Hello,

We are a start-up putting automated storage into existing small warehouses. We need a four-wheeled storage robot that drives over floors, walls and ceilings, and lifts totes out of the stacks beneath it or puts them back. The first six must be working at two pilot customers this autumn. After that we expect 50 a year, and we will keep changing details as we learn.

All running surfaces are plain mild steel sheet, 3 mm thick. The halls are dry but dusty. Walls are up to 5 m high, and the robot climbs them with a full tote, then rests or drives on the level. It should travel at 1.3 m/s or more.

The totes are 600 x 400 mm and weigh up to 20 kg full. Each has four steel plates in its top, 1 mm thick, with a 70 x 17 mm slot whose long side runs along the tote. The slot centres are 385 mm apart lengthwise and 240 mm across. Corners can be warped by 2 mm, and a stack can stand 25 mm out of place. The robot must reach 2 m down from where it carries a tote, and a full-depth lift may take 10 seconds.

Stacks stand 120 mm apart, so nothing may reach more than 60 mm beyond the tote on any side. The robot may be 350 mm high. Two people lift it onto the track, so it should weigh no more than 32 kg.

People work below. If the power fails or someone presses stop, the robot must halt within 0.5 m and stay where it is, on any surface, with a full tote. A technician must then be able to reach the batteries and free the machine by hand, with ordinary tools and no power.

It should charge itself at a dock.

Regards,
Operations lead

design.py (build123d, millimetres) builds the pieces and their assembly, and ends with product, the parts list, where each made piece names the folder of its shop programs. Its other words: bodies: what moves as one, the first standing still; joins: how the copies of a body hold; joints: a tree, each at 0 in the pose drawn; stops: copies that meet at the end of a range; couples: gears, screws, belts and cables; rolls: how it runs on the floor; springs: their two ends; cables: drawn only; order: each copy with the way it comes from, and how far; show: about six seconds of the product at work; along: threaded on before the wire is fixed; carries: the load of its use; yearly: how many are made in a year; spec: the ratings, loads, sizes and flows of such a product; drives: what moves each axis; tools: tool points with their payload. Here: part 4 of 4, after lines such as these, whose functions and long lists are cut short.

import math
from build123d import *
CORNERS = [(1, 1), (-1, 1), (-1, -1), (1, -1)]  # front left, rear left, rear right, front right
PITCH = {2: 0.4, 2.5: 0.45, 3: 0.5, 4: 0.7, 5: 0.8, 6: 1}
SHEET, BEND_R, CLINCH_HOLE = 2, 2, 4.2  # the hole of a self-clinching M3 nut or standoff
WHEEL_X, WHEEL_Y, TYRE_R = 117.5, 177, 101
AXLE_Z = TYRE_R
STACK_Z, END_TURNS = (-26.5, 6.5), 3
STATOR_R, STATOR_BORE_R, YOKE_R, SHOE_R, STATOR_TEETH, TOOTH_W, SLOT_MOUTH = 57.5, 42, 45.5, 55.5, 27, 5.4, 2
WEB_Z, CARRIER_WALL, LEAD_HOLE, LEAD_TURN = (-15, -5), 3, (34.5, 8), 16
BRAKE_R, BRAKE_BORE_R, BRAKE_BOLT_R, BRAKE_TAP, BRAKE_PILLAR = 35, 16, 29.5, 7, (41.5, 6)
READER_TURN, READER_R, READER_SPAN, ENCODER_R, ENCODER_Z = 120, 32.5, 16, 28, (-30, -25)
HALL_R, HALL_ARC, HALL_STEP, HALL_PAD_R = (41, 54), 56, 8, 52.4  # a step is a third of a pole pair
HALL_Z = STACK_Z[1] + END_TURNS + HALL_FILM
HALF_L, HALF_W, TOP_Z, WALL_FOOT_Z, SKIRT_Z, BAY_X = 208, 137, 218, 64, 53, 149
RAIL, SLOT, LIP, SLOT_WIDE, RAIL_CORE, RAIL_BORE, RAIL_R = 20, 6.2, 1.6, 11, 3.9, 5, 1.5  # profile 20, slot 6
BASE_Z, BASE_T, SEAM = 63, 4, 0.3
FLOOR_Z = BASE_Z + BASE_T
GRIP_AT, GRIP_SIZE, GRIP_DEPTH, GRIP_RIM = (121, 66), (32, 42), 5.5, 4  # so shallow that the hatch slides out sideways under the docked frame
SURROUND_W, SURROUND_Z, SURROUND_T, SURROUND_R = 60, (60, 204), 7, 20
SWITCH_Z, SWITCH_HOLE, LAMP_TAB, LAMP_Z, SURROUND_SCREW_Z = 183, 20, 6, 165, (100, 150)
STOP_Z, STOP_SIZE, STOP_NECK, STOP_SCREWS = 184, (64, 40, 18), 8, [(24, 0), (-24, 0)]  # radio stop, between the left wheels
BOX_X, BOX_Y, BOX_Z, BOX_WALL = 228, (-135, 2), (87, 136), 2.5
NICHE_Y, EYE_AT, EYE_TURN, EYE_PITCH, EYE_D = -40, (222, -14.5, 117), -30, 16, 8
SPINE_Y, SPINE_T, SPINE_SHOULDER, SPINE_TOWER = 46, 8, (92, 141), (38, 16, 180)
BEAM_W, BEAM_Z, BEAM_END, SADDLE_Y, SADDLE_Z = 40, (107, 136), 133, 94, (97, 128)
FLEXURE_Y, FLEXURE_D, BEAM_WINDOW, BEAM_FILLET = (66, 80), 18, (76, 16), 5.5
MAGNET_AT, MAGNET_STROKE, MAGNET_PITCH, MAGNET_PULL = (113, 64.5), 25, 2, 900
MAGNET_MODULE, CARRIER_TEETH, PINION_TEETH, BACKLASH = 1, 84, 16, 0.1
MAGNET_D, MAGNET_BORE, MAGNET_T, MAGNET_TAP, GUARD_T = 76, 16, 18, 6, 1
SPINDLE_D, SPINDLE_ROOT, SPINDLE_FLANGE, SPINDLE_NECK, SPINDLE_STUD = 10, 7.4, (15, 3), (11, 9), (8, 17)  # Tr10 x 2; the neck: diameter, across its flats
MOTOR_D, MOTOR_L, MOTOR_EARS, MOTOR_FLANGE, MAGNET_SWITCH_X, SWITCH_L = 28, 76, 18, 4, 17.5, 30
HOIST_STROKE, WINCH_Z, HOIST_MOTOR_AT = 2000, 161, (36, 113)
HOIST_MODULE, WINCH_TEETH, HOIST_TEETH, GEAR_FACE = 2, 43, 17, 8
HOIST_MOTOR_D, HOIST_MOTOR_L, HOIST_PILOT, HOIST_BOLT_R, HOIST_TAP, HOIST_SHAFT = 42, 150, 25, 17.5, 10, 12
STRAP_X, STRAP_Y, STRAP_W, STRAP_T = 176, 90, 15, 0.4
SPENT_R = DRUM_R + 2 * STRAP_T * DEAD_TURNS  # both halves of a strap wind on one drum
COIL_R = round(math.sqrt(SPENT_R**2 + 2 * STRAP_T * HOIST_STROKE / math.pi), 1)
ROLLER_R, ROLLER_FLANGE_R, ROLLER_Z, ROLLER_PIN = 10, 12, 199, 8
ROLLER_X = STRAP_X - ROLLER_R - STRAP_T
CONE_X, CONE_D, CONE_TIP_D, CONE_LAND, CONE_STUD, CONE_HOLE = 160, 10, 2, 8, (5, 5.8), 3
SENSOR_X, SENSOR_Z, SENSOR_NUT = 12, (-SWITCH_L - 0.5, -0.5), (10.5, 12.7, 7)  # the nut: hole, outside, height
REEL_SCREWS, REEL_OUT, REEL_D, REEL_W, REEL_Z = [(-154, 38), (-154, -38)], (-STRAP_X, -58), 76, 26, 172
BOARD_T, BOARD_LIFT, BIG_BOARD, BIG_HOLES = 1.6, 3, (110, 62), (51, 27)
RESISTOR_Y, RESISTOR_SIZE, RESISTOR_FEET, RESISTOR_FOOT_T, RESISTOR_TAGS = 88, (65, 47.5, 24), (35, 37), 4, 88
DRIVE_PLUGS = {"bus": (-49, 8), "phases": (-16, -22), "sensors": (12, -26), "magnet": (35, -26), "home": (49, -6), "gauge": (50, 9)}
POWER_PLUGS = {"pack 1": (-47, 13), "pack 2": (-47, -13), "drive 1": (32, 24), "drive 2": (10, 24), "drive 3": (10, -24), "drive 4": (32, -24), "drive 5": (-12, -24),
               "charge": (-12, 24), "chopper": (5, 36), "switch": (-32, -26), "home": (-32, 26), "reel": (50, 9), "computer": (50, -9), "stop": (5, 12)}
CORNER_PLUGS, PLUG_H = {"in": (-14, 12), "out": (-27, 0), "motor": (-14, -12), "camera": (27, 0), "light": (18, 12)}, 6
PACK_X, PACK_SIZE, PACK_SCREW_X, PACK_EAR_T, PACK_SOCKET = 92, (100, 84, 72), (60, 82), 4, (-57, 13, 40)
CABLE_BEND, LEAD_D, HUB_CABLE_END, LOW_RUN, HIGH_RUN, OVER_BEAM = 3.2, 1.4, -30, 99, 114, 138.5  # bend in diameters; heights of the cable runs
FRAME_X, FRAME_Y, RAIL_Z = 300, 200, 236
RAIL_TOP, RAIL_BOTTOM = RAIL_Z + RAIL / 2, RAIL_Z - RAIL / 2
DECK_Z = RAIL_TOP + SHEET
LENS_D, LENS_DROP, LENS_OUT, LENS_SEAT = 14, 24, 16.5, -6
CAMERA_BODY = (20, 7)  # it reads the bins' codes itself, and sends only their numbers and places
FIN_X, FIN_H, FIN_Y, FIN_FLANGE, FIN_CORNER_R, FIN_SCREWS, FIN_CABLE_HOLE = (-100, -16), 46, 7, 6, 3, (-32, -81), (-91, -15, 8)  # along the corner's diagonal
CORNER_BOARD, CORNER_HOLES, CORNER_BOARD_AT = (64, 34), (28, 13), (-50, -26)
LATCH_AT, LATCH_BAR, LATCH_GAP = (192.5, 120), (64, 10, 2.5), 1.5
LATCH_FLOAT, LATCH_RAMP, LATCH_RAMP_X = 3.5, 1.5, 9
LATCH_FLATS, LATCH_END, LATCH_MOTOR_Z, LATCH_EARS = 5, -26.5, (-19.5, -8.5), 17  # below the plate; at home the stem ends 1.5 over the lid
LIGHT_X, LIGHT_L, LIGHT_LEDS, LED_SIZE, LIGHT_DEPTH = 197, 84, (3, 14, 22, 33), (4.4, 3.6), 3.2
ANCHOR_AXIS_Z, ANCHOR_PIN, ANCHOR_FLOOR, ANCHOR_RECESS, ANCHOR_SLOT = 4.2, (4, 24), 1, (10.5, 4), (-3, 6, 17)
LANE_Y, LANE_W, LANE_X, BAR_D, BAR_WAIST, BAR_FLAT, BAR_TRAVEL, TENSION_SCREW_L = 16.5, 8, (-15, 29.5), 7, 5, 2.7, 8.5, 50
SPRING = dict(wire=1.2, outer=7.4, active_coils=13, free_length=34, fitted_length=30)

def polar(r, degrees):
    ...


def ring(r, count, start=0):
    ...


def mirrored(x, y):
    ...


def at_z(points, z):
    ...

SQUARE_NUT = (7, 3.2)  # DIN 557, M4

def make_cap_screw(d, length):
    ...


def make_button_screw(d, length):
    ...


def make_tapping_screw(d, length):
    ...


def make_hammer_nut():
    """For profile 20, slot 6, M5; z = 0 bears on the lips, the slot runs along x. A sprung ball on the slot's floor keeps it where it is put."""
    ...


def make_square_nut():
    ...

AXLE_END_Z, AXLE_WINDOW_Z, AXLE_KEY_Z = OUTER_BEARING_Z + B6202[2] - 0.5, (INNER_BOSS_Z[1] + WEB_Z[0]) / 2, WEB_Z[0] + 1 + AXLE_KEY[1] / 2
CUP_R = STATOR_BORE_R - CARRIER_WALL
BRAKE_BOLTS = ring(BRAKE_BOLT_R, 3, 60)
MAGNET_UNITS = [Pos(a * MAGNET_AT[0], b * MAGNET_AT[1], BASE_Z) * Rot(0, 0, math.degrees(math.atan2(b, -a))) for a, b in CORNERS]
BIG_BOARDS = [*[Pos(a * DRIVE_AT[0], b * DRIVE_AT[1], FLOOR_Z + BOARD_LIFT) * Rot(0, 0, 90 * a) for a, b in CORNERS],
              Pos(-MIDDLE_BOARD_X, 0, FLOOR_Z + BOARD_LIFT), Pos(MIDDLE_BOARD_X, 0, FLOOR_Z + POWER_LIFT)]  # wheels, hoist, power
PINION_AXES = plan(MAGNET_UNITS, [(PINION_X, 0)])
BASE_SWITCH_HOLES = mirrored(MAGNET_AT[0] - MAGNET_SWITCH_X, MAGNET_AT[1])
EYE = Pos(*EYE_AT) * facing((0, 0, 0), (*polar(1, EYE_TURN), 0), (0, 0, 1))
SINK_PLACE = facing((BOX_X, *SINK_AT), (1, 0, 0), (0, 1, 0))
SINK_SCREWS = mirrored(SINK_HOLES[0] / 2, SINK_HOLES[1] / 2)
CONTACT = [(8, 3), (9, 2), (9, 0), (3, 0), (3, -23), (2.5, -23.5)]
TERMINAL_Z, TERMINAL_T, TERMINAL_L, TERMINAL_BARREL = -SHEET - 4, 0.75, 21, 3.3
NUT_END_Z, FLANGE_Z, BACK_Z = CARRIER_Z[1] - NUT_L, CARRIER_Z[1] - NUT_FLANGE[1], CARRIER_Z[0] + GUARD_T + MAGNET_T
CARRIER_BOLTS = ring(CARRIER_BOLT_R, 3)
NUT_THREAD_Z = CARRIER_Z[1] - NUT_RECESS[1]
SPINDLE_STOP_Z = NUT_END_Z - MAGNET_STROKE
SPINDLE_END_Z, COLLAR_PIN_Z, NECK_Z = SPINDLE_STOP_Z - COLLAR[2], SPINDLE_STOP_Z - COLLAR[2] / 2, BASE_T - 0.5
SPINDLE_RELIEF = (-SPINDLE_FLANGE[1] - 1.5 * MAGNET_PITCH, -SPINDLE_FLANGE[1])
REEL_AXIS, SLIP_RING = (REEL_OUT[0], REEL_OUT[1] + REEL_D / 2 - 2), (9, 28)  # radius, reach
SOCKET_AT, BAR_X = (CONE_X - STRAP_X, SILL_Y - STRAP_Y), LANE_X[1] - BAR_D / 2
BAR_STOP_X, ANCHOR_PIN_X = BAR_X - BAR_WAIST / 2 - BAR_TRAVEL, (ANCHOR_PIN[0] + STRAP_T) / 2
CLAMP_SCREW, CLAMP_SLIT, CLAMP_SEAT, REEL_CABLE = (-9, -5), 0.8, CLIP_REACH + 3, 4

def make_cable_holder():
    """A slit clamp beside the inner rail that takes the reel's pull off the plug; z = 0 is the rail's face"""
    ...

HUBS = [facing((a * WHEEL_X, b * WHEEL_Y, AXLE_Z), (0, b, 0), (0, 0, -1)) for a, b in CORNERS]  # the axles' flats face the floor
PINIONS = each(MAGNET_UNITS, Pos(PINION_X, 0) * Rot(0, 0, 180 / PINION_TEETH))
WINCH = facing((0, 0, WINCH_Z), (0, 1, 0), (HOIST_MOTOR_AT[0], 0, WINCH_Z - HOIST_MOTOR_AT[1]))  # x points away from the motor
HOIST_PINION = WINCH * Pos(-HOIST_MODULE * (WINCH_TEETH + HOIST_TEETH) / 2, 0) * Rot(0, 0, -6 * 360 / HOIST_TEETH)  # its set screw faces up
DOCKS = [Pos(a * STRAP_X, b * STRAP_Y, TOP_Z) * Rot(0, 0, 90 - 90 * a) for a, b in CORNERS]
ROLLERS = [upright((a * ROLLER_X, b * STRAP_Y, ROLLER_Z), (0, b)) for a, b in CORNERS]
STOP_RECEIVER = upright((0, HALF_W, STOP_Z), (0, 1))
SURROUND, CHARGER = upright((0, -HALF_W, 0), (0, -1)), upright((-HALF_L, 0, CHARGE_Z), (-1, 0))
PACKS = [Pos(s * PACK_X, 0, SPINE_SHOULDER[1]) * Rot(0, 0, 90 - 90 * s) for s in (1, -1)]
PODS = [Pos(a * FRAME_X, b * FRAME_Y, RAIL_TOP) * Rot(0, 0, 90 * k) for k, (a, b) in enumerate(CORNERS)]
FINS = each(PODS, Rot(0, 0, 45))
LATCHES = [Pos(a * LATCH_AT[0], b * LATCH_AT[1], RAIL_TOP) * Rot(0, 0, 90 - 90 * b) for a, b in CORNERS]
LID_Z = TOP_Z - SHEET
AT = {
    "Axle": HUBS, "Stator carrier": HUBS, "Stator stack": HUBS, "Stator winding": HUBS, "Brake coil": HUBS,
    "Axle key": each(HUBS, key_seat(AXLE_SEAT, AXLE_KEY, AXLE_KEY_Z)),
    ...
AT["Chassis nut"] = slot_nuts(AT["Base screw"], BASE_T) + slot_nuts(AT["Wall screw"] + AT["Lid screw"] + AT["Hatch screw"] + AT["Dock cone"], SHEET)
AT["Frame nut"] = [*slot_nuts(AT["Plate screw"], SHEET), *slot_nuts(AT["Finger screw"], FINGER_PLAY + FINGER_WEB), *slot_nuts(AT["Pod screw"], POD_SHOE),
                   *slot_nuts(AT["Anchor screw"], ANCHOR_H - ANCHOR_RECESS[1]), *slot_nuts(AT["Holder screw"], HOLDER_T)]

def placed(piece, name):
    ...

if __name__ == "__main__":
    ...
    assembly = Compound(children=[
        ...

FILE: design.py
        *placed(make_square_nut(), "Tension nut"),  # Tension nut
        *placed(make_cap_screw(4, TENSION_SCREW_L), "Tension screw"),  # Tension screw
        *placed(make_cable_holder(), "Cable holder"),  # Cable holder
        *placed(make_button_screw(5, 8), "Holder screw"),  # Holder screw
        *placed(make_tapping_screw(2.9, 9.5), "Clamp screw"),  # Clamp screw
        *placed(make_hammer_nut(), "Chassis nut"),  # Chassis nut
        *placed(make_hammer_nut(), "Frame nut"),  # Frame nut
    ])


# ---------------------------------------------------------------- the product

def made(name, material, finish, **more):
    return {name: {"folder": name.lower().replace(" ", "_"), "material": material, "finish": finish, **more}}


def unit(name, material, finish, grams, **more):
    return {"bought": name, "material": material, "finish": finish, "grams": grams, **more}


def locked(screws, **more):
    return {name: {"bought": f"{size} with thread lock", **more} for name, size in screws.items()}


def thread(d, start, end, male=False, pitch=None):
    return {"male": male, "d": d, "pitch": pitch or PITCH[d], "from": list(start), "to": list(end)}


def holes(d, points, z0, z1):
    return [thread(d, (x, y, z0), (x, y, z1)) for x, y in points]


BLACK, BLACK_PAINT, BLACK_NYLON = "#1b1b1d anodised aluminium", "#1d1d1f paint", "#19191a plastic"
HUB_MOTOR = "frameless outrunner hub motor 115 x 33, 27 slots, 30 poles, 36 V, 15 N m at 12 A for a minute, 8 N m without pause, 25 N m peak, with thermistor"
HUB_BRAKE = "spring-applied multi-disc friction brake 30 N m, 78 x 30.5, for a hexagon of 42, 36 V 6 W, 54 W for the first 0.2 s"
HUB_ENCODER = "magnetic encoder ring and reader 56, bore 48, 4096 steps"
MAGNET_MOTOR = "planetary gear motor 28 mm, 12 V 1.8 A, 14:1, 420 rpm, 0.25 N m, encoder, flange"
HOIST_GEARED = "brushless planetary gear motor 42 mm, 36 V 150 W, 15:1, 290 rpm, 4.2 N m, keyed shaft 12, with encoder and spring-applied brake with hand release"
LATCH_MOTOR = "flat worm gear motor 12 V 0.3 A, 30 rpm, 0.25 N m, with slip clutch of 0.8 N m, hollow output open at both ends, absolute encoder on the output"
ROCKER = "round snap-in rocker switch, 6 A 48 V, with a separately wired red 12 V lamp, for a hole of 20"
HAMMER_NUT = unit("slot nut with sprung ball for profile 20, slot 6, M5, steel", "mild steel", "zinc steel", 2.2, threads=[thread(5, (0, 0, 1.3), (0, 0, -3.1))])
CIRCLIP_8 = unit("shaft circlip DIN 471 8 x 0.8, groove 7.6 x 0.9", "spring steel", "blackened steel", 0.24, flexible=True)
KEY_4 = unit("parallel key DIN6885 A 4 x 4 x 16, steel C45", "steel C45", "steel", 1.9)
SPINDLE_THREAD = dict(d=SPINDLE_D, pitch=MAGNET_PITCH)  # greased with MoS2
PROXIMITY = "inductive proximity switch M8 x 1, 12 V, PNP, flush, 2 mm on all metals"

PIECES = {
    **made("Tyre", "rubber PU", "#151516 rubber"),
    **made("Rim", "aluminium 6061-T6", BLACK),
    **made("Outer cover", "aluminium 6061-T6", BLACK),
    **made("Inner cover", "aluminium 6061-T6", BLACK),
    **made("Stator carrier", "aluminium 6061-T6", "aluminium"),
    **made("Axle", "alloy steel 42CrMo4", "blackened steel"),
    **made("Axle cap", "alloy steel 42CrMo4", "blackened steel"),
    **made("Axle beam", "aluminium 7075-T6", "aluminium"),
    **made("Spine", "aluminium 6061-T6", "aluminium"),
    **made("Base plate", "aluminium 5052-H32", BLACK),
    **made("Chassis rail", "aluminium 6063-T6", BLACK),
    **{name: entry for wall in ("Left wall", "Right wall", "Corner panel", "Front wall", "Rear wall", "Front lid", "Rear lid", "Hatch")
       for name, entry in made(wall, "aluminium 5052-H32", BLACK_PAINT).items()},
    **{name: entry for part in ("Hatch grip", "Switch surround", "Computer box", "Charge block", "Finger", "Pod", "Latch housing", "Mirrored latch housing", "Cable holder")
       for name, entry in made(part, "PA12", BLACK_NYLON).items()},
    **made("Light holder", "PA12", "white plastic"),
    **made("Heat sink", "aluminium 6061-T6", BLACK),
    **made("Charge contact", "copper", "nickel", threads=[thread(6, (0, 0, -4), (0, 0, CONTACT[-1][1]), male=True)]),
    **made("Magnet housing", "aluminium 6061-T6", BLACK),
    **made("Magnet carrier", "acetal (POM)", "black plastic"),
    **made("Magnet nut", "phosphor bronze", "bronze", threads=[thread(start=(0, 0, NUT_THREAD_Z), end=(0, 0, NUT_END_Z), **SPINDLE_THREAD)]),
    **made("Magnet guard", "PET", "black plastic"),
    **made("Hall insulator", "PET", "white plastic"),
    **made("Magnet spindle", "stainless steel 303", "steel", threads=[
        thread(start=(0, 0, SPINDLE_RELIEF[0]), end=(0, 0, SPINDLE_STOP_Z + 0.5), male=True, **SPINDLE_THREAD), thread(8, (0, 0, NECK_Z + 1.5), (0, 0, SPINDLE_STUD[1]), male=True, pitch=1.25)]),
    **made("Spindle collar", "stainless steel 303", "steel"),
    **made("Magnet pinion", "brass C360", "brass"),
    **made("Winch shaft", "steel C45", "blackened steel"),
    **made("Winch gear", "steel C45", "blackened steel"),
    **made("Hoist pinion", "steel C45", "blackened steel"),
    **made("Winch spacer", "acetal (POM)", "black plastic"),
    **made("Drum", "aluminium 6061-T6", "aluminium"),
    **made("Roller", "acetal (POM)", "black plastic"),
    **made("Roller pin", "stainless steel 303", "steel"),
    **made("Roller fork", "aluminium 5052-H32", "aluminium"),
    **made("Dock cone", "stainless steel 303", "steel", threads=[thread(CONE_STUD[0], (0, 0, -1.5), (0, 0, -CONE_STUD[1]), male=True)]),
    **made("Strap anchor", "aluminium 6061-T6", BLACK),
    **made("Mirrored strap anchor", "aluminium 6061-T6", BLACK),
    **made("Strap bar", "stainless steel 303", "steel"),
    **made("Strap spring", "spring steel", "zinc steel"),
    **{name: entry for part in ("Outer rail", "Inner rail", "End rail") for name, entry in made(part, "aluminium 6063-T6", "aluminium").items()},
    **made("Corner plate", "aluminium 5052-H32", "aluminium"),
    **made("Fin", "aluminium 5052-H32", "aluminium"),
    **made("Latch bar", "steel C45", "blackened steel"),
    **{name: entry for board in ("Hall board", "Drive board", "Power board", "Corner board") for name, entry in made(board, "FR4", "green").items()},

    "Stator stack": unit(HUB_MOTOR, "laminated silicon steel", "steel", 690),
    "Stator winding": unit(HUB_MOTOR, "copper, varnished", "copper", 300),
    "Rotor ring": unit(HUB_MOTOR, "steel ring with neodymium magnets", "nickel", 540),
    "Brake coil": unit(HUB_BRAKE, "mild steel S235", "zinc steel", 520, threads=holes(5, BRAKE_BOLTS, WEB_Z[1], WEB_Z[1] + BRAKE_TAP)),
    "Brake disc": unit(HUB_BRAKE, "steel with friction linings", "dark grey", 85),
    "Hall latch": unit("Hall latch DRV5013 in TO-92, 3.3 V", "epoxy and copper", "black plastic", 0.1),
    "Encoder ring": unit(HUB_ENCODER, "steel with a ferrite rim", "dark grey", 20),
    "Encoder reader": unit(HUB_ENCODER, "potted plastic", "black plastic", 4),
    "Magnet": unit("Halbach pot magnet 76 x 16 x 18, neodymium N52 on a steel back, sealed in a stainless can, 3 x M3", "neodymium and steel", "steel", 590,
                   threads=holes(3, CARRIER_BOLTS, MAGNET_T, MAGNET_T - MAGNET_TAP)),
    "Magnet motor": unit(MAGNET_MOTOR, "steel and zinc", "steel", 180),
    "Magnet motor shaft": unit(MAGNET_MOTOR, "steel C45", "steel", 5),
    "Hoist motor": unit(HOIST_GEARED, "steel and aluminium", "dark grey paint", 1080, threads=holes(4, ring(HOIST_BOLT_R, 4, 45), SPINE_Y, SPINE_Y - HOIST_TAP)),
    "Hoist motor shaft": unit(HOIST_GEARED, "steel C45", "steel", 38),
    "Latch motor": unit(LATCH_MOTOR, "zinc and steel", "dark grey paint", 50),
    "Latch motor hub": unit(LATCH_MOTOR, "brass", "brass", 6),
    "Battery": unit("lithium-ion battery pack 36 V 5.6 Ah, 10S2P, 30 A, in a hard case, with protection board and thermistor", "cells in an ABS case", "#22324a plastic", 1080),
    "Computer": unit("computer module on its carrier, 12 V 3 W, 8 W peak, with radio, inertial sensor and CAN", "FR4 and aluminium", "green", 55,
                     threads=holes(2.5, SINK_SCREWS, -BOX_WALL, -BOX_WALL - 7)),
    "Front camera": unit("board camera 20 x 20 with lens, 5 V", "FR4 and glass", "black plastic", 4, threads=holes(2, mirrored(EYE_PITCH / 2, EYE_PITCH / 2), -BOX_WALL, -BOX_WALL - 3.5)),
    "Pod camera": unit("code-reading camera with M12 lens, its own processor and a serial port, 5 V 0.6 W", "aluminium and glass", "black plastic", 12),
    "Light strip": unit("LED strip 84 x 6, 8 lamps, 12 V 0.6 W", "polyimide", "#202022 plastic", 1),
    "Strain gauge": unit("foil strain gauge, full bridge 350 ohm, sealed", "polyimide and silicone", "orange plastic", 0.5),
    "Magnet switch": unit(PROXIMITY, "nickel-plated brass", "nickel", 10, threads=[thread(8, (0, 0, 0), (0, 0, SWITCH_L), male=True, pitch=1)]),
    "Home switch": unit(PROXIMITY, "nickel-plated brass", "nickel", 10, threads=[thread(8, (0, 0, SENSOR_Z[1]), (0, 0, SENSOR_Z[0]), male=True, pitch=1)]),
    "Switch nut": unit("knurled self-clinching nut M8 x 1, for a hole of 10.5", "steel", "zinc steel", 4.6, threads=[thread(8, (0, 0, 1.4), (0, 0, -SENSOR_NUT[2]), pitch=1)]),
    "Cable reel": unit("spring cable reel with slip ring, 4 cores, 12 V 3 A, 2.3 m", "ABS and steel", "black plastic", 210, threads=holes(3, REEL_SCREWS, LID_Z, LID_Z - 4)),
    "Strap coil": unit("Dyneema webbing tape 15 x 0.4, 5.2 m, sewn loops, 4 kN", "fabric", "#303032 fabric", 27, flexible=True),
    "Switch body": unit(ROCKER, "pa6", "black plastic", 4.6),
    "Switch rocker": unit(ROCKER, "pc", "#e0301e plastic", 1.6),
    "Lamp": unit("LED 3 mm with built-in resistor, 12 V 8 mA", "epoxy", "grey plastic", 0.1),
    "Stop receiver": unit("radio stop receiver 64 x 40 x 18, PL d, 36 V 1 W, two relay contacts in series that open within 60 ms of a press and 0.3 s after the last signal, with hand transmitter",
                          "ABS", "black plastic", 30, threads=holes(3, STOP_SCREWS, 0, 5)),
    "Ring terminal": unit("crimp ring terminal M6, red, 0.5-1.5 mm2", "copper, tinned", "tin", 0.9),
    "Thermal pad": unit("self-adhesive thermal gap pad 54 x 16 x 3.5, 3 W/mK", "silicone", "grey rubber", 8),
    "Lead sleeve": unit("silicone sleeve 5.6 x 0.8, 8 long", "silicone", "white rubber", 0.1),
    "Grommet": unit("rubber grommet, hole 8, bore 5, for sheet of 2", "rubber EPDM", "black rubber", 0.3),
    "Cable eyelet": unit("polished ceramic eyelet, bore 5, neck 8, flange 11", "alumina ceramic", "white", 0.7),
    "Brake resistor": unit("aluminium-housed braking resistor 3.9 ohm 100 W", "aluminium and ceramic", "gold", 115),
    "Slot cover": unit("cover strip for profile 20, slot 6, 159 long", "PP", "black plastic", 1.7, flexible=True),
    "Collar pin": unit("slotted spring pin ISO 8752 2.5 x 14, steel", "spring steel", "blackened steel", 0.3),
    "Strap keeper": unit("slotted spring pin ISO 8752 3 x 36, stainless", "stainless spring steel 301", "steel", 1.2),
    "Tension nut": unit("square nut DIN 557 M4, steel", "mild steel", "zinc steel", 0.9, threads=[thread(4, (0, 0, 0), (0, 0, SQUARE_NUT[1]))]),
    "Power board spacer": unit("round spacer M3 x 7, bore 3.2, outside 6, nylon", "nylon", "white plastic", 0.16),
    "Board spacer": unit("round spacer M3 x 3, bore 3.2, outside 6, nylon", "nylon", "white plastic", 0.07),
    "Latch bush": unit("flanged plain bush 8 x 10 x 5.5, flange 15, plastic", "acetal", "dark grey plastic", 0.37),
    "Wheel shim": unit("shim ring DIN 988 15 x 21 x 0.5, steel", "spring steel", "steel", 0.67),
    "Axle key": unit("parallel key DIN6885 A 6 x 6 x 14, steel C45", "steel C45", "steel", 3.6),
    "Winch key": KEY_4, "Hoist key": KEY_4,
    "Winch circlip": unit("shaft circlip DIN 471 12 x 1, groove 11.5 x 1.1", "spring steel", "blackened steel", 0.5, flexible=True),
    "Roller circlip": CIRCLIP_8, "Latch circlip": CIRCLIP_8, "Chassis nut": HAMMER_NUT, "Frame nut": HAMMER_NUT,
    # The bearings are ordered sealed and with C3 play
    **{f"{name} bearing {side} ring": {"bought": f"BEARING {size}"} for name, size in (("Inboard", 6203), ("Outboard", 6202), ("Winch", 6901)) for side in ("inner", "outer")},
    **{name: {"bought": size} for name, size in {
        "Inner seal": "ORING 127x1.5", "Outer seal": "ORING 112x1.5", "Anchor pin": "ISO2338 4x24",
        "Spindle nut": "ISO7040 M8", "Spindle washer": "ISO7089 M8", "Fork stud": "STUD M4x10", "Fork nut": "ISO10511 M4",
        "Contact nut": "ISO4035 M6", "Terminal nut": "ISO7040 M6", "Switch lock nut": "ISO4035 M8x1", "Magnet switch nut": "ISO4035 M8x1",
        "Fin nut": "CLINCH M3", "Fin standoff": "STANDOFF M3x5", "Plate standoff": "STANDOFF M3x5", "Surround screw": "TAPPING 2.2x6.5",
        "Box screw": "TAPPING 2.9x9.5", "Charge block screw": "TAPPING 2.9x9.5", "Latch motor screw": "TAPPING 2.9x9.5", "Clamp screw": "TAPPING 2.9x9.5"}.items()},
    "Latch end screw": {"bought": "TAPPING 2.2x6.5", "finish": "stainless steel"},
    **locked({
        "Brake screw": "ISO4762 M5x16", "Reader screw": "ISO4762 M3x8", "Power board screw": "ISO4762 M3x12", "Resistor screw": "ISO4762 M4x8", "Housing screw": "ISO10642 M4x12",
        "Carrier screw": "ISO10642 M3x18", "Pinion set screw": "ISO4026 M3x4", "Magnet motor screw": "ISO4762 M3x8", "Board screw": "ISO4762 M3x8",
        "Spine screw": "ISO10642 M5x16", "Strap screw": "ISO10642 M4x8", "Hoist motor screw": "ISO10642 M4x16", "Hoist set screw": "ISO4026 M5x5",
        "Beam screw": "ISO4762 M5x40", "Cap screw": "ISO4762 M6x40", "Base screw": "ISO7380 M5x8", "Battery screw": "ISO4762 M4x12", "Tension screw": "ISO4762 M4x50",
        "Pod screw": "ISO7380 M5x8", "Latch housing screw": "ISO7380 M3x6", "Receiver screw": "ISO7380 M3x6", "Corner board screw": "ISO7380 M3x6", "Anchor screw": "ISO7380 M5x8", "Holder screw": "ISO7380 M5x8"}),
    **locked({"Plate screw": "ISO7380 M5x6", "Fin screw": "ISO7380 M3x6", "Heat sink screw": "ISO4762 M2.5x10", "Camera screw": "ISO4762 M2x6", "Reel screw": "ISO7380 M3x6"}, finish="stainless steel"),
    **locked({
        "Inner cover screw": "ISO10642 M3x10", "Outer cover screw": "ISO10642 M4x8", "Wall screw": "ISO7380 M5x6", "Lid screw": "ISO7380 M5x6",
        "Hatch screw": "ISO7380 M5x6", "End screw": "ISO4762 M6x12", "Finger screw": "ISO7380 M5x12"}, finish="blackened steel"),
}


def copies(*names):
    return [f"{name}-{k + 1}" for name in names for k in range(len(AT[name]))]


def share(k, *names, among=4):
    """The copies that belong to the k-th of several like units."""
    return [copy for name in names for count in [len(AT[name]) // among] for copy in copies(name)[k * count:(k + 1) * count]]


def place_of(copy):
    name, number = copy.rsplit("-", 1)
    return Plane(AT[name][int(number) - 1])


def listed(vector):
    return [round(value, 6) + 0 for value in vector]


def point(place, *local):
    return listed((place * Pos(*local)).position)


def pairs(first, second, how):
    """Joins each copy of the first piece to the copy of the second that it lies on."""
    many, few = copies(first), copies(second)
    return [[copy, few[k * len(few) // len(many)], how] for k, copy in enumerate(many)]


def put(what, way=(0, 0, 1), travel=300):
    return [{"put": what, "from": listed(way), "travel": travel}]


def along_own(what, sign=1, travel=300, axis="z_dir"):
    """Steps that bring each copy in along its own axis."""
    ways = {}
    for copy in what:
        ways.setdefault(tuple(listed(sign * getattr(place_of(copy), axis))), []).append(copy)
    return [step for way, some in ways.items() for step in put(some, way, travel)]


def aside(name, first, steps, way=(0, 0, 1), travel=400):
    """Builds a group on its first pieces, then brings it in."""
    return [{"group": name, "steps": [{"put": first}, *steps]}, *put(["@" + name], way, travel)]


def hub_order(k):
    out, own = Plane(HUBS[k]).z_dir, lambda *names: share(k, *names)
    return aside(f"hub {k + 1}", own("Axle"), [
        *along_own(own("Axle key", "Lead sleeve")),
        *aside(f"stator {k + 1}", own("Stator carrier"), [
            *put(own("Stator stack", "Stator winding"), out), *put(own("Hall insulator"), out), *put(own("Hall board"), out), *put(own("Hall latch"), out),
            *put(own("Brake coil", "Brake disc"), out), *put(own("Brake screw"), -out), *put(own("Encoder reader"), -out), *put(own("Reader screw"), -out)], out),
        *aside(f"inner cover {k + 1}", own("Inner cover"), [
            *put(own("Inboard bearing inner ring", "Inboard bearing outer ring"), out), *put(own("Encoder ring"), out)], -out),
        *aside(f"rim {k + 1}", own("Rim"), [*put(own("Rotor ring"), -out), *put(own("Tyre"), out), *put(own("Inner seal"), -out), *put(own("Outer seal"), out)], out),
        *put(own("Inner cover screw"), -out), *put(own("Wheel shim"), out),
        *aside(f"outer cover {k + 1}", own("Outer cover"), put(own("Outboard bearing inner ring", "Outboard bearing outer ring"), -out), out),
        *put(own("Outer cover screw"), out)], out)


def magnet_order(k):
    own = lambda *names: share(k, *names)
    return [*put(own("Magnet spindle"), BELOW), *put(own("Spindle washer")), *put(own("Spindle nut")), *put(own("Magnet housing"), BELOW), *put(own("Housing screw")),
            *put(own("Magnet switch")), *put(own("Magnet switch nut")),
            *aside(f"magnet {k + 1}", own("Magnet carrier"), [
                *put(own("Magnet nut")), *put(own("Magnet"), BELOW), *put(own("Carrier screw")), *put(own("Magnet guard"), BELOW)], BELOW),
            *put(own("Spindle collar"), BELOW), *along_own(own("Collar pin"), travel=60),
            *aside(f"magnet drive {k + 1}", own("Magnet motor", "Magnet motor shaft"), [*put(own("Magnet pinion"), BELOW), *along_own(own("Pinion set screw"))]),
            *put(own("Magnet motor screw"))]


def lid_order(lid, corners, more):
    own = lambda *names: [copy for k in corners for copy in share(k, *names)]
    return aside(lid.lower(), copies(lid), [
        *put(own("Fork stud")), *put(own("Roller fork"), BELOW), *put(own("Fork nut"), BELOW), *put(own("Roller"), BELOW),
        *along_own(own("Roller pin")), *along_own(own("Roller circlip"), axis="y_dir"), *[step for k in corners for step in put(share(k, "Strap keeper"), (0, CORNERS[k][1], 0))], *more])


def anchor_of(k):
    return share(k // 2, "Mirrored strap anchor" if k % 2 else "Strap anchor", among=2)


def anchor_order(k):
    own = lambda *names: share(k, *names)
    return aside(f"anchor {k + 1}", anchor_of(k), [
        *put(own("Anchor pin"), (0, -CORNERS[k][1], 0)), *put(own("Strap bar")), *put(own("Tension nut")), *put(own("Strap spring")), *along_own(own("Tension screw"))], BELOW)


def corner_order(k):
    own, housing = lambda *names: share(k, *names), share(k // 2, "Mirrored latch housing" if k % 2 else "Latch housing", among=2)
    return aside(f"corner {k + 1}", own("Corner plate"), [
        *put(own("Plate standoff")), *put(housing, BELOW), *put(own("Latch housing screw"), BELOW), *put(own("Latch bush"), BELOW), *put(own("Latch bar")), *put(own("Latch circlip"), BELOW),
        *put(own("Latch motor", "Latch motor hub"), BELOW), *put(own("Latch motor screw"), BELOW), *along_own(own("Latch end screw")),
        *aside(f"fin {k + 1}", own("Fin"), [
            *put(own("Fin nut"), BELOW), *along_own(own("Fin standoff"), -1), *along_own(own("Grommet")), *along_own(own("Corner board")), *along_own(own("Corner board screw"))], BELOW),
        *put(own("Fin screw"))])


def by_rail(what, among):
    """Sorts copies to the rail that each lies in."""
    def lies_in(copy, rail):
        offset = place_of(rail).to_local_coords(place_of(copy).origin)
        return abs(place_of(copy).x_dir.dot(place_of(rail).x_dir)) > 0.9 and math.hypot(offset.Y, offset.Z) < RAIL / 2
    return {rail: [copy for copy in what if lies_in(copy, rail)] for rail in among}


def rail_order(rail, nuts, way):
    return aside(rail.lower(), [rail], put(nuts, place_of(rail).x_dir, 600), way)


BELOW, LEFT, RIGHT, AHEAD, BEHIND = (0, 0, -1), (0, 1, 0), (0, -1, 0), (1, 0, 0), (-1, 0, 0)
SILL_NUTS, FRAME_NUTS = by_rail(copies("Chassis nut"), copies("Chassis rail")), by_rail(copies("Frame nut"), copies("Outer rail", "End rail", "Inner rail"))
SILLS = [rail_order(rail, nuts, way) for (rail, nuts), way in zip(SILL_NUTS.items(), (LEFT, RIGHT, (0, 0, 1), (0, 0, 1)))]

ORDER = [
    {"put": copies("Base plate")},
    *put(copies("Spine")), *put(copies("Spine screw"), BELOW),
    *[step for k in range(4) for step in magnet_order(k)],
    *put(copies("Thermal pad", "Board spacer", "Power board spacer", "Brake resistor")), *put(copies("Drive board", "Power board")), *put(copies("Board screw", "Power board screw", "Resistor screw")),
    *put(copies("Hoist motor", "Hoist motor shaft"), RIGHT), *put(copies("Hoist motor screw"), LEFT),
    *along_own(copies("Hoist key")), *put(copies("Hoist pinion"), LEFT), *along_own(copies("Hoist set screw")),
    *put(copies("Winch shaft"), LEFT),
    *[step for k, way in enumerate((LEFT, RIGHT)) for step in put(share(k, "Winch bearing inner ring", "Winch bearing outer ring", among=2), way)],
    *along_own(copies("Winch key")[2:]), *put(copies("Winch gear"), LEFT), *put(copies("Winch spacer"), RIGHT), *along_own(copies("Winch key")[:2]),
    *[step for k, way in enumerate((LEFT, RIGHT)) for step in aside(f"drum {k + 1}", [f"Drum-{k + 1}"], [*along_own([f"Strap screw-{k + 1}"]), {"put": [f"Strap coil-{k + 1}"], "in_place": "wound"}], way)],
    *along_own(copies("Winch circlip")),
    # The caps hang on their screws, which are tightened once the axles lie in their beds
    *[step for k, ends in enumerate(((0, 3), (1, 2))) for step in aside(f"beam {k + 1}", share(k, "Axle beam", among=2), [
        *put([cap for end in ends for cap in share(end, "Axle cap")], BELOW), *put(share(k, "Cap screw", among=2))])],
    *put(copies("Beam screw")), *put(copies("Strain gauge")),
    *SILLS[0], *SILLS[1], *put(copies("Base screw"), BELOW),
    *aside("left wall", copies("Left wall"), [*put(copies("Stop receiver"), LEFT), *put(copies("Receiver screw"), RIGHT)], LEFT),
    *aside("right wall", copies("Right wall"), [
        *aside("switch", copies("Switch surround"), [*put(copies("Switch body", "Switch rocker"), RIGHT), *put(copies("Lamp"), LEFT)], RIGHT),
        *put(copies("Surround screw"), LEFT)], RIGHT),
    *put(copies("Corner panel")[:2], LEFT), *put(copies("Corner panel")[2:], RIGHT), *along_own(share(0, "Wall screw", among=2)),
    *[step for k in range(4) for step in hub_order(k)],
    *put(copies("Battery")), *put(copies("Battery screw")),
    *SILLS[2], *SILLS[3], *along_own(share(1, "Wall screw", among=2)),
    *aside("front wall", copies("Front wall"), [
        *aside("computer", copies("Computer box"), [
            {"put": copies("Front camera"), "path": [listed(-4 * Plane(EYE).z_dir), [-100, 0, 0]]}, *along_own(copies("Camera screw")), *put(copies("Computer"), BEHIND), *put(copies("Heat sink"), AHEAD), *put(copies("Heat sink screw"), AHEAD)], AHEAD),
        *put(copies("Box screw"), BEHIND)], AHEAD),
    *aside("rear wall", copies("Rear wall"), [
        *put(copies("Charge block"), BEHIND), *put(copies("Charge block screw"), AHEAD), *put(copies("Charge contact"), BEHIND), *put(copies("Contact nut"), AHEAD),
        *put(copies("Ring terminal"), AHEAD), *put(copies("Terminal nut"), AHEAD)], BEHIND),
    *along_own(copies("End screw")),
    *lid_order("Front lid", (0, 3), [*put(copies("Switch nut"), BELOW), *put(copies("Home switch"), BELOW), *put(copies("Switch lock nut"), BELOW)]),
    *lid_order("Rear lid", (1, 2), [*put(copies("Cable eyelet")), *put(copies("Cable reel"), BELOW), *put(copies("Reel screw"))]),
    *put(copies("Lid screw", "Dock cone")),
    # The frame is squared in a jig. The straps are paid out and looped round their bars before the anchors are screwed on, and then wind it home
    *aside("frame", ["Outer rail-1"], [
        *put(FRAME_NUTS["Outer rail-1"], AHEAD, 600),
        *[step for rail in copies("Outer rail", "End rail")[1:] for step in rail_order(rail, FRAME_NUTS[rail], (0, 0, 1))],
        *[step for k, (a, b) in enumerate(CORNERS) for step in aside(f"light {k + 1}", share(k, "Light holder"), along_own(share(k, "Light strip"), -1), (a, 0, 0))],
        *[step for k in range(4) for step in aside(f"pod {k + 1}", share(k, "Pod"), along_own(share(k, "Pod camera"), -1), BELOW)], *along_own(copies("Pod screw"), travel=100),
        *[step for rail in copies("Inner rail") for step in rail_order(rail, FRAME_NUTS[rail], (0, 0, 1))],
        *[step for k in range(4) for step in corner_order(k)], *put(copies("Plate screw")),
        *along_own(copies("Finger"), axis="x_dir"), *along_own(copies("Finger screw")),
        *along_own(copies("Slot cover"), travel=100), *[step for k in range(4) for step in anchor_order(k)], *put(copies("Anchor screw"), BELOW),
        *along_own(copies("Cable holder"), travel=100), *along_own(copies("Holder screw", "Clamp screw"), travel=100)]),
    # The hatch goes in and out sideways under the docked frame, so packs, fuses and the hoist's hand release are reached without power
    {"group": "hatch", "steps": [{"put": copies("Hatch")}, *put(copies("Hatch grip"))]}, {"put": ["@hatch"], "path": [[0, 0, GRIP_DEPTH + 0.5], [0, 450, 0]]}, *put(copies("Hatch screw")),
]

WHEELS = ["front left wheel", "rear left wheel", "rear right wheel", "front right wheel"]
TURNING = ("Tyre", "Rim", "Rotor ring", "Inner cover", "Outer cover", "Encoder ring", "Brake disc", "Inner seal", "Outer seal", "Inner cover screw", "Outer cover screw",
           "Inboard bearing outer ring", "Outboard bearing outer ring")
BODIES = {
    "chassis": copies("Base plate"),
    **{wheel: share(k, *TURNING) for k, wheel in enumerate(WHEELS)},
    **{f"magnet {k + 1}": share(k, "Magnet carrier", "Magnet nut", "Magnet", "Magnet guard", "Carrier screw") for k in range(4)},
    **{f"magnet pinion {k + 1}": share(k, "Magnet pinion", "Magnet motor shaft", "Pinion set screw") for k in range(4)},
    "winch": copies("Winch shaft", "Winch gear", "Winch spacer", "Drum", "Strap coil", "Strap screw", "Winch key", "Winch circlip", "Winch bearing inner ring"),
    "hoist pinion": copies("Hoist pinion", "Hoist motor shaft", "Hoist key", "Hoist set screw"),
    **{f"roller {k + 1}": share(k, "Roller") for k in range(4)},
    "frame": copies("Inner rail", "Outer rail", "End rail", "Corner plate", "Plate screw", "Frame nut", "Finger", "Finger screw", "Pod", "Pod screw", "Pod camera", "Fin", "Fin screw",
                    "Corner board", "Latch housing", "Mirrored latch housing", "Latch housing screw", "Latch end screw", "Latch bush", "Latch motor", "Latch motor screw", "Light holder", "Light strip",
                    "Strap anchor", "Mirrored strap anchor", "Anchor screw", "Anchor pin", "Strap spring", "Tension nut", "Tension screw", "Slot cover",
                    "Cable holder", "Holder screw", "Clamp screw", "Plate standoff", "Fin standoff", "Fin nut", "Corner board screw", "Grommet"),
    **{f"strap bar {k + 1}": share(k, "Strap bar") for k in range(4)},
    **{f"latch {k + 1}": share(k, "Latch motor hub") for k in range(4)},
    **{f"latch float {k + 1}": share(k, "Latch bar", "Latch circlip") for k in range(4)},
    "rocker": copies("Switch rocker"),
}


def joint(name, kind, on, place, axis, **more):
    return {"name": name, "type": kind, "on": on, "moves": name, "at": point(place, 0, 0, 0), "axis": list(axis), **more}


MAGNET_TURNS = 360 * MAGNET_STROKE / MAGNET_PITCH
STRAP_PER_DEGREE = math.radians((SPENT_R + COIL_R) / 2)  # the mean; the coil shrinks as it pays out
JOINTS = [
    *[joint(wheel, "hinge", "chassis", hub, LEFT) for wheel, hub in zip(WHEELS, HUBS)],
    *[joint(f"magnet {k + 1}", "screw", "chassis", MAGNET_UNITS[k], BELOW, pitch=MAGNET_PITCH, range=[0, MAGNET_TURNS]) for k in range(4)],
    *[joint(f"magnet pinion {k + 1}", "hinge", "chassis", PINIONS[k], BELOW) for k in range(4)],
    # The frame has no guide: under a ceiling it hangs on its four straps, which at home pull it onto its cones
    {**joint("hoist", "slide", "chassis", Pos(0, 0, TOP_Z), (0, 0, 1), range=[0, HOIST_STROKE], lifts_off=True, comes_out=True), "moves": "frame"},
    joint("winch", "hinge", "chassis", WINCH, LEFT), joint("hoist pinion", "hinge", "chassis", HOIST_PINION, LEFT),
    *[joint(f"roller {k + 1}", "hinge", "chassis", ROLLERS[k], LEFT) for k in range(4)],
    *[joint(f"latch {k + 1}", "hinge", "frame", LATCHES[k], (0, 0, 1), range=[0, 90]) for k in range(4)],
    *[joint(f"latch float {k + 1}", "slide", f"latch {k + 1}", LATCHES[k], (0, 0, 1), range=[0, LATCH_FLOAT], holds_by="load") for k in range(4)],
    *[joint(f"strap bar {k + 1}", "slide", "frame", AT["Strap bar"][k], (-a, 0, 0), range=[0, BAR_TRAVEL]) for k, (a, b) in enumerate(CORNERS)],
    joint("rocker", "hinge", "chassis", AT["Switch rocker"][0], BEHIND, range=[0, 20], holds_by=["Switch rocker-1", "Switch body-1"]),
]


def every(name, value):
    return {f"{name} {k + 1}": value for k in range(4)}


def run(d, corners, body="chassis"):
    """Straight runs between the corners, with a bend of a little over three diameters at each."""
    points = [Vector(*corner) for corner in corners]
    ways = [(b - a).normalized() for a, b in zip(points, points[1:])]
    stations = [(points[0], ways[0])]
    for corner, before, after in zip(points[1:], ways, ways[1:]):
        reach = CABLE_BEND * d * math.tan(math.radians(before.get_angle(after)) / 2)
        stations += [(corner - before * reach, before), (corner + after * reach, after)]
    return [[body, listed(at), listed(way)] for at, way in [*stations, (points[-1], ways[-1])]]


def cable(d, corners, body="chassis", colour="black"):
    return {"d": d, "finish": f"{colour} rubber", "through": run(d, corners, body)}


def plug(board, at, z):
    """Down from the height z into a plug of one of the big boards."""
    x, y, top = point(BIG_BOARDS[board], *at, BOARD_T + PLUG_H)
    return [(x, y, z), (x, y, top)]


def power(name, z=LOW_RUN):
    return plug(-1, POWER_PLUGS[name], z)[::-1]


def under_hoist(y, z):
    """Along the spine and under the hoist motor, toward the rear."""
    return [(18, y, LOW_RUN), (-10, y, z), (-66, y, z), (-94, y, LOW_RUN)]


def strap(k):
    """From the coil, under the roller and up through the lid and over the anchor's pin to its bar."""
    a, b = CORNERS[k]
    y, wrap = b * STRAP_Y, ROLLER_R + STRAP_T
    slope = math.atan2(ROLLER_Z - wrap - WINCH_Z - a * COIL_R, ROLLER_X)
    start, under = Vector(0, y, WINCH_Z) + a * (COIL_R + STRAP_T) * Vector(-a * math.sin(slope), 0, math.cos(slope)), Vector(a * ROLLER_X, y, ROLLER_Z) + wrap * Vector(a * math.sin(slope), 0, -math.cos(slope))
    way, half = (under - start).normalized(), wrap * math.sqrt(0.5)
    return {"d": STRAP_T, "finish": "#303032 fabric", "through": [
        ["winch", listed(start), listed(way)], ["chassis", listed(start + 8 * way), listed(way)], ["chassis", listed(under), listed(way)],
        ["chassis", listed((a * (ROLLER_X + half), y, ROLLER_Z - half)), listed(Vector(a, 0, 1).normalized())],
        ["chassis", [a * (ROLLER_X + wrap), y, ROLLER_Z], [0, 0, 1]], ["chassis", [a * STRAP_X, y, LID_Z], [0, 0, 1]],
        ["frame", point(DOCKS[k], 0, 0, ANCHOR_AXIS_Z), [0, 0, 1]], ["frame", point(DOCKS[k], ANCHOR_PIN_X, 0, ANCHOR_AXIS_Z + ANCHOR_PIN_X), [a, 0, 0]],
        [f"strap bar {k + 1}", point(DOCKS[k], BAR_X, 0, ANCHOR_AXIS_Z + (BAR_WAIST + STRAP_T) / 2), [a, 0, 0]]]}


def hub_leads(k):
    """The hub cable's cores: out of the axle's window, through the carrier's web, to the winding and the sensors."""
    def lead(x, y, tail, colour):
        z = AXLE_WINDOW_Z - x
        return cable(LEAD_D, [point(HUBS[k], *p) for p in [(x, y, HUB_CABLE_END), (x, y, z), (18, y, z), *tail(z)]], colour=colour)

    def across(angle, end_r, end_z):
        return lambda z: [(*polar(CUP_R - 2.2, angle), z), (*polar(CUP_R - 2.2, angle), end_z), (*polar(end_r, angle), end_z)]

    phases = [lead(0.8, y, across(LEAD_TURN + 1.7 * y, YOKE_R + 0.3, STACK_Z[1] + 1.8), colour) for y, colour in ((1.5, "blue"), (0, "green"), (-1.5, "yellow"))]
    brake = polar(LEAD_HOLE[0] - 2, -LEAD_TURN)
    reader = [polar(READER_R - 10, READER_TURN * part) for part in (0.35, 0.65)] + [tuple(Vector(READER_R - 2, -4).rotate(Axis.Z, READER_TURN))[:2]]
    return [*phases, lead(-0.8, -1.5, across(-LEAD_TURN, HALL_R[0] + 3, HALL_Z + BOARD_T + LEAD_D / 2), "white"),
            lead(-0.8, 0, lambda z: [(*brake, z), (*brake, WEB_Z[1])], "red"), lead(-0.8, 1.5, lambda z: at_z(reader, z - 3), "grey")]

def wheel_cables(k):
    a, b = CORNERS[k]
    x, gauge_y, (switch_x, switch_y) = a * WHEEL_X, b * sum(FLEXURE_Y) / 2, BASE_SWITCH_HOLES[k]
    motor_x, motor_y = PINION_AXES[k][0], PINION_AXES[k][1] + 6 * b  # beside the strap
    return [cable(6, [point(HUBS[k], 0, 0, HUB_CABLE_END), (x, b * 72, AXLE_Z), (a * 155, b * 72, AXLE_Z), *plug(k, DRIVE_PLUGS["phases"], AXLE_Z)]),
            cable(3.5, [(a * 142, b * 72, AXLE_Z), *plug(k, DRIVE_PLUGS["sensors"], AXLE_Z)], colour="grey"),  # the hub cable's branch for sensors and brake
            cable(3, [(motor_x, motor_y, FLOOR_Z + MOTOR_L), (motor_x, motor_y, 155), (a * 125, b * 110, 155), (a * 160, b * 110, 128), *plug(k, DRIVE_PLUGS["magnet"], 108)], colour="grey"),
            cable(2, [(switch_x, switch_y, BASE_Z + SWITCH_L), (switch_x, switch_y, AXLE_Z), (a * 128, switch_y, AXLE_Z), (a * 150, switch_y, 91), *plug(k, DRIVE_PLUGS["home"], 91)]),
            cable(2, [(x + a * 8, gauge_y, BEAM_Z[1] + 1), (a * 146, gauge_y, BEAM_Z[1] + 1), *plug(k, DRIVE_PLUGS["gauge"], 122)], colour="white"), *hub_leads(k)]


def frame_cables(k):
    a, b = CORNERS[k]
    fin = lambda *p: point(FINS[k], *p)
    light_y = b * (FRAME_Y - LIGHT_DEPTH)

    def light_lead(pole, colour):
        up = 1.4 * pole
        detour = [fin(-12, 10, up - RAIL / 2), fin(-12, -13, up - RAIL / 2)] if a == b else []  # round the fin's end where it comes from behind
        (x, y, z), end = corner_plug(k, "light", -13, pole)
        return cable(1, [(a * (LIGHT_X + LIGHT_L / 2), light_y, RAIL_Z + up), (a * 270, light_y, RAIL_Z + up), *detour, (x, y, z + up), end], "frame", colour)

    motor_z = RAIL_TOP + sum(LATCH_MOTOR_Z) / 2
    round_fin = [(a * 216, b * (LATCH_AT[1] + 7), motor_z), fin(-103, -19, -RAIL)] if a == b else []
    return [cable(3.5, [(a * (LATCH_AT[0] + 13), b * (LATCH_AT[1] + 9), motor_z), *round_fin, *corner_plug(k, "motor", -17)], "frame"),
            cable(1.4, [fin(LENS_SEAT - CAMERA_BODY[1] / 2, -CAMERA_BODY[0] / 2, -LENS_DROP), fin(LENS_SEAT - CAMERA_BODY[1] / 2, -16, -LENS_DROP), *corner_plug(k, "camera", -16)], "frame"),
            light_lead(1, "red"), light_lead(-1, "black")]


def corner_plug(k, name, y, pole=0):
    """From y in front of the fin into a plug of a corner board."""
    x, z = (middle + offset for middle, offset in zip(CORNER_BOARD_AT, CORNER_PLUGS[name]))
    return [point(FINS[k], x + pole, y, z), point(FINS[k], x + pole, FIN_Y - BOARD_LIFT - BOARD_T - PLUG_H, z)]


def frame_link(k):
    """From one corner board through its fin, along the rail's inner slot, to the next."""
    after, (x, z, _), slot = (k + 1) % 4, FIN_CABLE_HOLE, LIGHT_DEPTH - RAIL
    through = [point(FINS[k], x, y, z) for y in (-13.5, 20)]
    along = [point(PODS[k], -72, slot, -RAIL / 2), point(PODS[after], slot, -84, -RAIL / 2), point(PODS[after], -25, -70, -RAIL / 2)]
    return cable(2.5, [*corner_plug(k, "out", -13.5)[::-1], *through, *along, *corner_plug(after, "in", -16)], "frame")


def reel_cable():
    x, y = REEL_OUT
    on_frame = run(REEL_CABLE, [(x, y, TOP_Z + 5), (x, y, RAIL_TOP - 2), (x - 20, y - 3, RAIL_TOP - 2), (-255, y - 6, TOP_Z + 2), (-269, -112, TOP_Z + 2), *corner_plug(2, "in", -20)], "frame")
    return {"d": REEL_CABLE, "finish": "black rubber", "through": [*run(REEL_CABLE, [(x, y, REEL_Z + 28), (x, y, TOP_Z + 2)]), *on_frame]}


def to_contact(k):
    x, y, z = point(AT["Ring terminal"][k], TERMINAL_L - 5, 0, TERMINAL_BARREL / 2)
    return [(-178, y, LOW_RUN - 9), (x, y, LOW_RUN - 9), (x, y, z)]


def pack_cable(k):
    x, y, z = point(PACKS[k], *PACK_SOCKET)
    return cable(5, [(x, y, z), (18, y, z), *power(f"pack {k + 1}", 110)[::-1]], colour="red")


# Supply rails
#   36 V bus: two packs of 5.6 Ah in parallel, each behind a fuse of 30 A. The rocker feeds the stop receiver, and through its contacts closes the power board's main switch after a precharge and feeds the RUN line.
#     Without it every converter and drive dies and every brake closes, on the charger too: the rear contacts charge the packs through a diode, 6 A, on the packs' side of that switch.
#     Five fused outlets, 15 A each, go to the drive boards together with CAN and RUN. Above 44 V a chopper sends the braking current, 11 A at most, to the resistor.
#   12 V, 4 A, from the power board: computer, lamp, home switch, and through the reel the four corner boards.
#   12 V, 4 A, and 3.3 V on each drive board: gate drivers, the wheel brake's holding current, magnet motor (2.7 A peak), magnet switch, sensors. 5 V and 3.3 V on each corner board: camera, angle sensor.
# Wheel: phases (20 A peak), brake (opened by 36 V, 1.5 A, and held by 12 V, 0.5 A), Hall board, encoder and thermistor by the hub cable to its drive board; its magnet motor, magnet switch and strain gauge by their own.
# Hoist: phases, and brake with encoder, to the fifth drive board. Corner: latch motor with encoder, pod camera and light strip to its corner board.
# Cores are PTFE-insulated: 2 mm2 from the packs, 1.5 mm2 to the drives, the resistor and the charging contacts, 0.75 mm2 in the phases.
HOIST_SIDE_X, TAG_Z = -HOIST_MOTOR_AT[0] - HOIST_MOTOR_D / 2, FLOOR_Z + RESISTOR_SIZE[2] / 2
CABLES = [
    *[strap(k) for k in range(4)], *[one for k in range(4) for one in wheel_cables(k)], pack_cable(0), pack_cable(1),
    cable(5, [*power("drive 1"), *plug(0, DRIVE_PLUGS["bus"], LOW_RUN)], colour="red"),
    cable(5, [*power("drive 2"), *under_hoist(41, 78), (-150, 38, LOW_RUN), (-168, 58, HIGH_RUN), *plug(1, DRIVE_PLUGS["bus"], HIGH_RUN)], colour="red"),
    cable(5, [*power("drive 3"), *under_hoist(-41, 78), (-140, -36, LOW_RUN), *plug(2, DRIVE_PLUGS["bus"], LOW_RUN)], colour="red"),
    cable(5, [*power("drive 4"), (150, -34, LOW_RUN), (168, -58, HIGH_RUN), *plug(3, DRIVE_PLUGS["bus"], HIGH_RUN)], colour="red"),
    cable(5, [*power("drive 5"), *under_hoist(-35, 84), *plug(4, DRIVE_PLUGS["bus"], LOW_RUN)], colour="red"),
    *[cable(2.5, [*power("charge"), *under_hoist(35, z), (-148, 28, LOW_RUN), *to_contact(k)], colour=colour) for k, z, colour in ((1, 87, "red"), (0, 83, "black"))],
    *[cable(2.5, [*plug(-1, (POWER_PLUGS["chopper"][0] + 2.5 * s, POWER_PLUGS["chopper"][1]), LOW_RUN - 4)[::-1], (74 + 2.5 * s, 72 + 2.5 * s, LOW_RUN - 4), *detour,
                  (s * (RESISTOR_TAGS / 2 - 2), RESISTOR_Y, LOW_RUN), (s * (RESISTOR_TAGS / 2 - 2), RESISTOR_Y, TAG_Z + 2)], colour=colour)
      for s, detour, colour in ((1, [], "red"), (-1, [(20, 80, LOW_RUN - 4)], "black"))],
    cable(5, [(HOIST_SIDE_X, DRIVE_PLUGS["phases"][1], HOIST_MOTOR_AT[1]), *plug(4, DRIVE_PLUGS["phases"], HOIST_MOTOR_AT[1])]),
    cable(3, [(HOIST_SIDE_X + 1.5, -78, HOIST_MOTOR_AT[1]), (-72, -78, HOIST_MOTOR_AT[1]), (-72, -60, 104), (-72, -38, 104), *plug(4, DRIVE_PLUGS["sensors"], 94)], colour="grey"),
    cable(3, [point(SURROUND, 0, SWITCH_Z, SURROUND_T - 22), (0, -111, SWITCH_Z), (45, -111, SWITCH_Z), (45, -111, HIGH_RUN), (74, -70, HIGH_RUN), (74, -34, HIGH_RUN), *power("switch", HIGH_RUN)[::-1]]),
    cable(3, [point(STOP_RECEIVER, 0, 0, -SHEET - 1), (0, 111, STOP_Z), (45, 111, STOP_Z), (45, 111, HIGH_RUN), (74, 70, HIGH_RUN), *power("stop", HIGH_RUN)[::-1]]),
    *[cable(1, [point(SURROUND, x, LAMP_Z, 0), (x, -116, LAMP_Z), (x, -116, z), point(SURROUND, x, z, SURROUND_T - 22)], colour=colour)
      for x, z, colour in ((1.25, SWITCH_Z - LAMP_TAB, "red"), (-1.25, SWITCH_Z + LAMP_TAB, "black"))],
    cable(3, [point(DOCKS[0], SENSOR_X, 0, SENSOR_Z[0]), (STRAP_X + SENSOR_X, STRAP_Y, OVER_BEAM), (145, 30, OVER_BEAM), *power("home", OVER_BEAM)[::-1]]),
    cable(4, [*power("computer"), (152, -16, LOW_RUN), (176, -40, 124), (172, -86, 124), point(SINK_PLACE, -13, 0, -34), point(SINK_PLACE, -13, 0, -19)]),
    cable(2, [point(EYE, 0, 10, -4.3), point(EYE, 0, 32, -4.3), point(SINK_PLACE, -4, 2, -28), point(SINK_PLACE, -4, 2, -19)]),
    cable(4, [*power("reel"), (84, 4, LOW_RUN), (60, 0, OVER_BEAM), (-110, 0, OVER_BEAM), (-153, REEL_AXIS[1], OVER_BEAM), (-153, REEL_AXIS[1], REEL_Z - SLIP_RING[0])]),
    reel_cable(), *[frame_link(k) for k in (2, 3, 0)], *[one for k in range(4) for one in frame_cables(k)],
]

product = {
    "name": "Magnetic storage robot",
    "yearly": 50,
    "pieces": PIECES,
    "bodies": BODIES,
    "joins": [
        *pairs("Lead sleeve", "Axle", "press"), *pairs("Stator carrier", "Axle", "press"), *pairs("Stator stack", "Stator carrier", "glue"), *pairs("Hall insulator", "Stator winding", "glue"),
        *pairs("Hall board", "Hall insulator", "glue"), *pairs("Hall latch", "Stator stack", "glue"), *pairs("Hall latch", "Hall board", "solder"),
        *pairs("Inboard bearing outer ring", "Inner cover", "press"), *pairs("Outboard bearing outer ring", "Outer cover", "press"),
        *pairs("Tyre", "Rim", "glue"), *pairs("Rotor ring", "Rim", "glue"), *pairs("Encoder ring", "Inner cover", "glue"),
        *pairs("Magnet guard", "Magnet", "glue"), *pairs("Collar pin", "Magnet spindle", "press"), *pairs("Strap keeper", "Roller fork", "press"), *pairs("Cable eyelet", "Rear lid", "glue"),
        *[[stud, "Front lid-1" if a > 0 else "Rear lid-1", "press"] for k, (a, b) in enumerate(CORNERS) for stud in share(k, "Fork stud")],
        *[[*share(k, "Anchor pin"), *anchor_of(k), "press"] for k in range(4)], *pairs("Slot cover", "End rail", "snap"),
        *pairs("Winch bearing inner ring", "Winch shaft", "press"), *pairs("Winch bearing outer ring", "Spine", "press"), *pairs("Strap coil", "Drum", "linked"),
        *[[gauge, "Axle beam-1" if a > 0 else "Axle beam-2", "glue"] for gauge, (a, b) in zip(copies("Strain gauge"), CORNERS)],
        ["Switch nut-1", "Roller fork-1", "press"], *pairs("Thermal pad", "Base plate", "glue"), *pairs("Hatch grip", "Hatch", "glue"), *pairs("Switch body", "Switch surround", "snap"), *pairs("Lamp", "Switch surround", "glue"),
        *pairs("Plate standoff", "Corner plate", "press"), *pairs("Fin standoff", "Fin", "press"), *pairs("Fin nut", "Fin", "press"),
        *pairs("Latch bush", "Corner plate", "press"), *pairs("Pod camera", "Pod", "glue"), *pairs("Light strip", "Light holder", "glue"),
        *[[holder, "Outer rail-1" if b > 0 else "Outer rail-2", "glue"] for holder, (a, b) in zip(copies("Light holder"), CORNERS)],
    ],
    "joints": JOINTS,
    "stops": [{"joint": "hoist", "at": 0, "between": ["Strap anchor-1", "Front lid-1"]},
              *[{"joint": f"magnet {k + 1}", "at": MAGNET_TURNS, "between": share(k, "Magnet nut", "Spindle collar")} for k in range(4)],
              *[{"joint": f"latch float {k + 1}", "at": at, "between": share(k, piece, "Latch bush")} for k in range(4) for at, piece in ((0, "Latch bar"), (LATCH_FLOAT, "Latch circlip"))],
              *[{"joint": f"strap bar {k + 1}", "at": at, "between": [*share(k, "Strap bar"), *anchor_of(k)]} for k in range(4) for at in (0, BAR_TRAVEL)]],
    "springs": [{"copy": copy, "from": ["frame", point(place, 0, 0, 0)], "to": [f"strap bar {k // 2 + 1}", point(place, 0, 0, SPRING["fitted_length"])]}
                for k, (copy, place) in enumerate(zip(copies("Strap spring"), AT["Strap spring"]))],
    "couples": [
        *[{"follows": f"magnet pinion {k + 1}", "drive": f"magnet {k + 1}", "ratio": -CARRIER_TEETH / PINION_TEETH, "between": share(k, "Magnet pinion", "Magnet carrier")} for k in range(4)],
        {"follows": "winch", "drive": "hoist", "ratio": 1 / STRAP_PER_DEGREE, "cable": True},
        {"follows": "hoist pinion", "drive": "winch", "ratio": -WINCH_TEETH / HOIST_TEETH, "between": ["Hoist pinion-1", "Winch gear-1"]},
    ],
    # It turns by running its two sides at different speeds, and its magnets hold it to walls and ceilings as well
    "rolls": {"along": [1, 0, 0], "wheels": [[wheel, f"Tyre-{k + 1}"] for k, wheel in enumerate(WHEELS)]},
    "drives": [
        *[{"joint": wheel, "by": share(k, "Stator stack", "Rotor ring"), "rated": 15, "peak": 25, "speed": 850, "brake": True} for k, wheel in enumerate(WHEELS)],
        *[{"joint": f"magnet {k + 1}", "by": share(k, "Magnet motor", "Magnet motor shaft"), "rated": 1.15, "peak": 1.8, "speed": 480} for k in range(4)],
        {"joint": "hoist", "by": ["Hoist motor-1", "Hoist motor shaft-1"], "rated": 310, "peak": 600, "speed": 320, "brake": True},
        *[{"joint": f"latch {k + 1}", "by": share(k, "Latch motor", "Latch motor hub"), "rated": 0.25, "peak": 0.6, "speed": 180} for k in range(4)],
    ],
    "tools": [{"on": "Inner rail-1", "at": [0, 0, DECK_Z], "payload_kg": 20}],
    "carries": [{"on": copies("Corner plate"), "newtons": 200}],
    "cables": CABLES,
    "order": ORDER,
    "show": [
        {"move": {"roll": 500, **every("magnet", MAGNET_TURNS)}, "seconds": 1.5},
        {"move": {"hoist": 1000, **every("latch float", LATCH_FLOAT)}, "seconds": 1.5},
        {"move": every("latch", 90), "light": True, "seconds": 0.6},
        {"move": {"hoist": 0}, "seconds": 1.5},
        {"move": {"roll": 0, **every("magnet", 0)}, "seconds": 1.5},
    ],
    "spec": {
        "grams": 32000,
        "volts": 36, "watts": 1100,
        "loads": [{"on": "Magnet-1", "newtons": MAGNET_PULL, "way": list(BELOW)}, {"on": "Latch bar-1", "newtons": 100, "way": [0, 0, 1]}],
    },
}
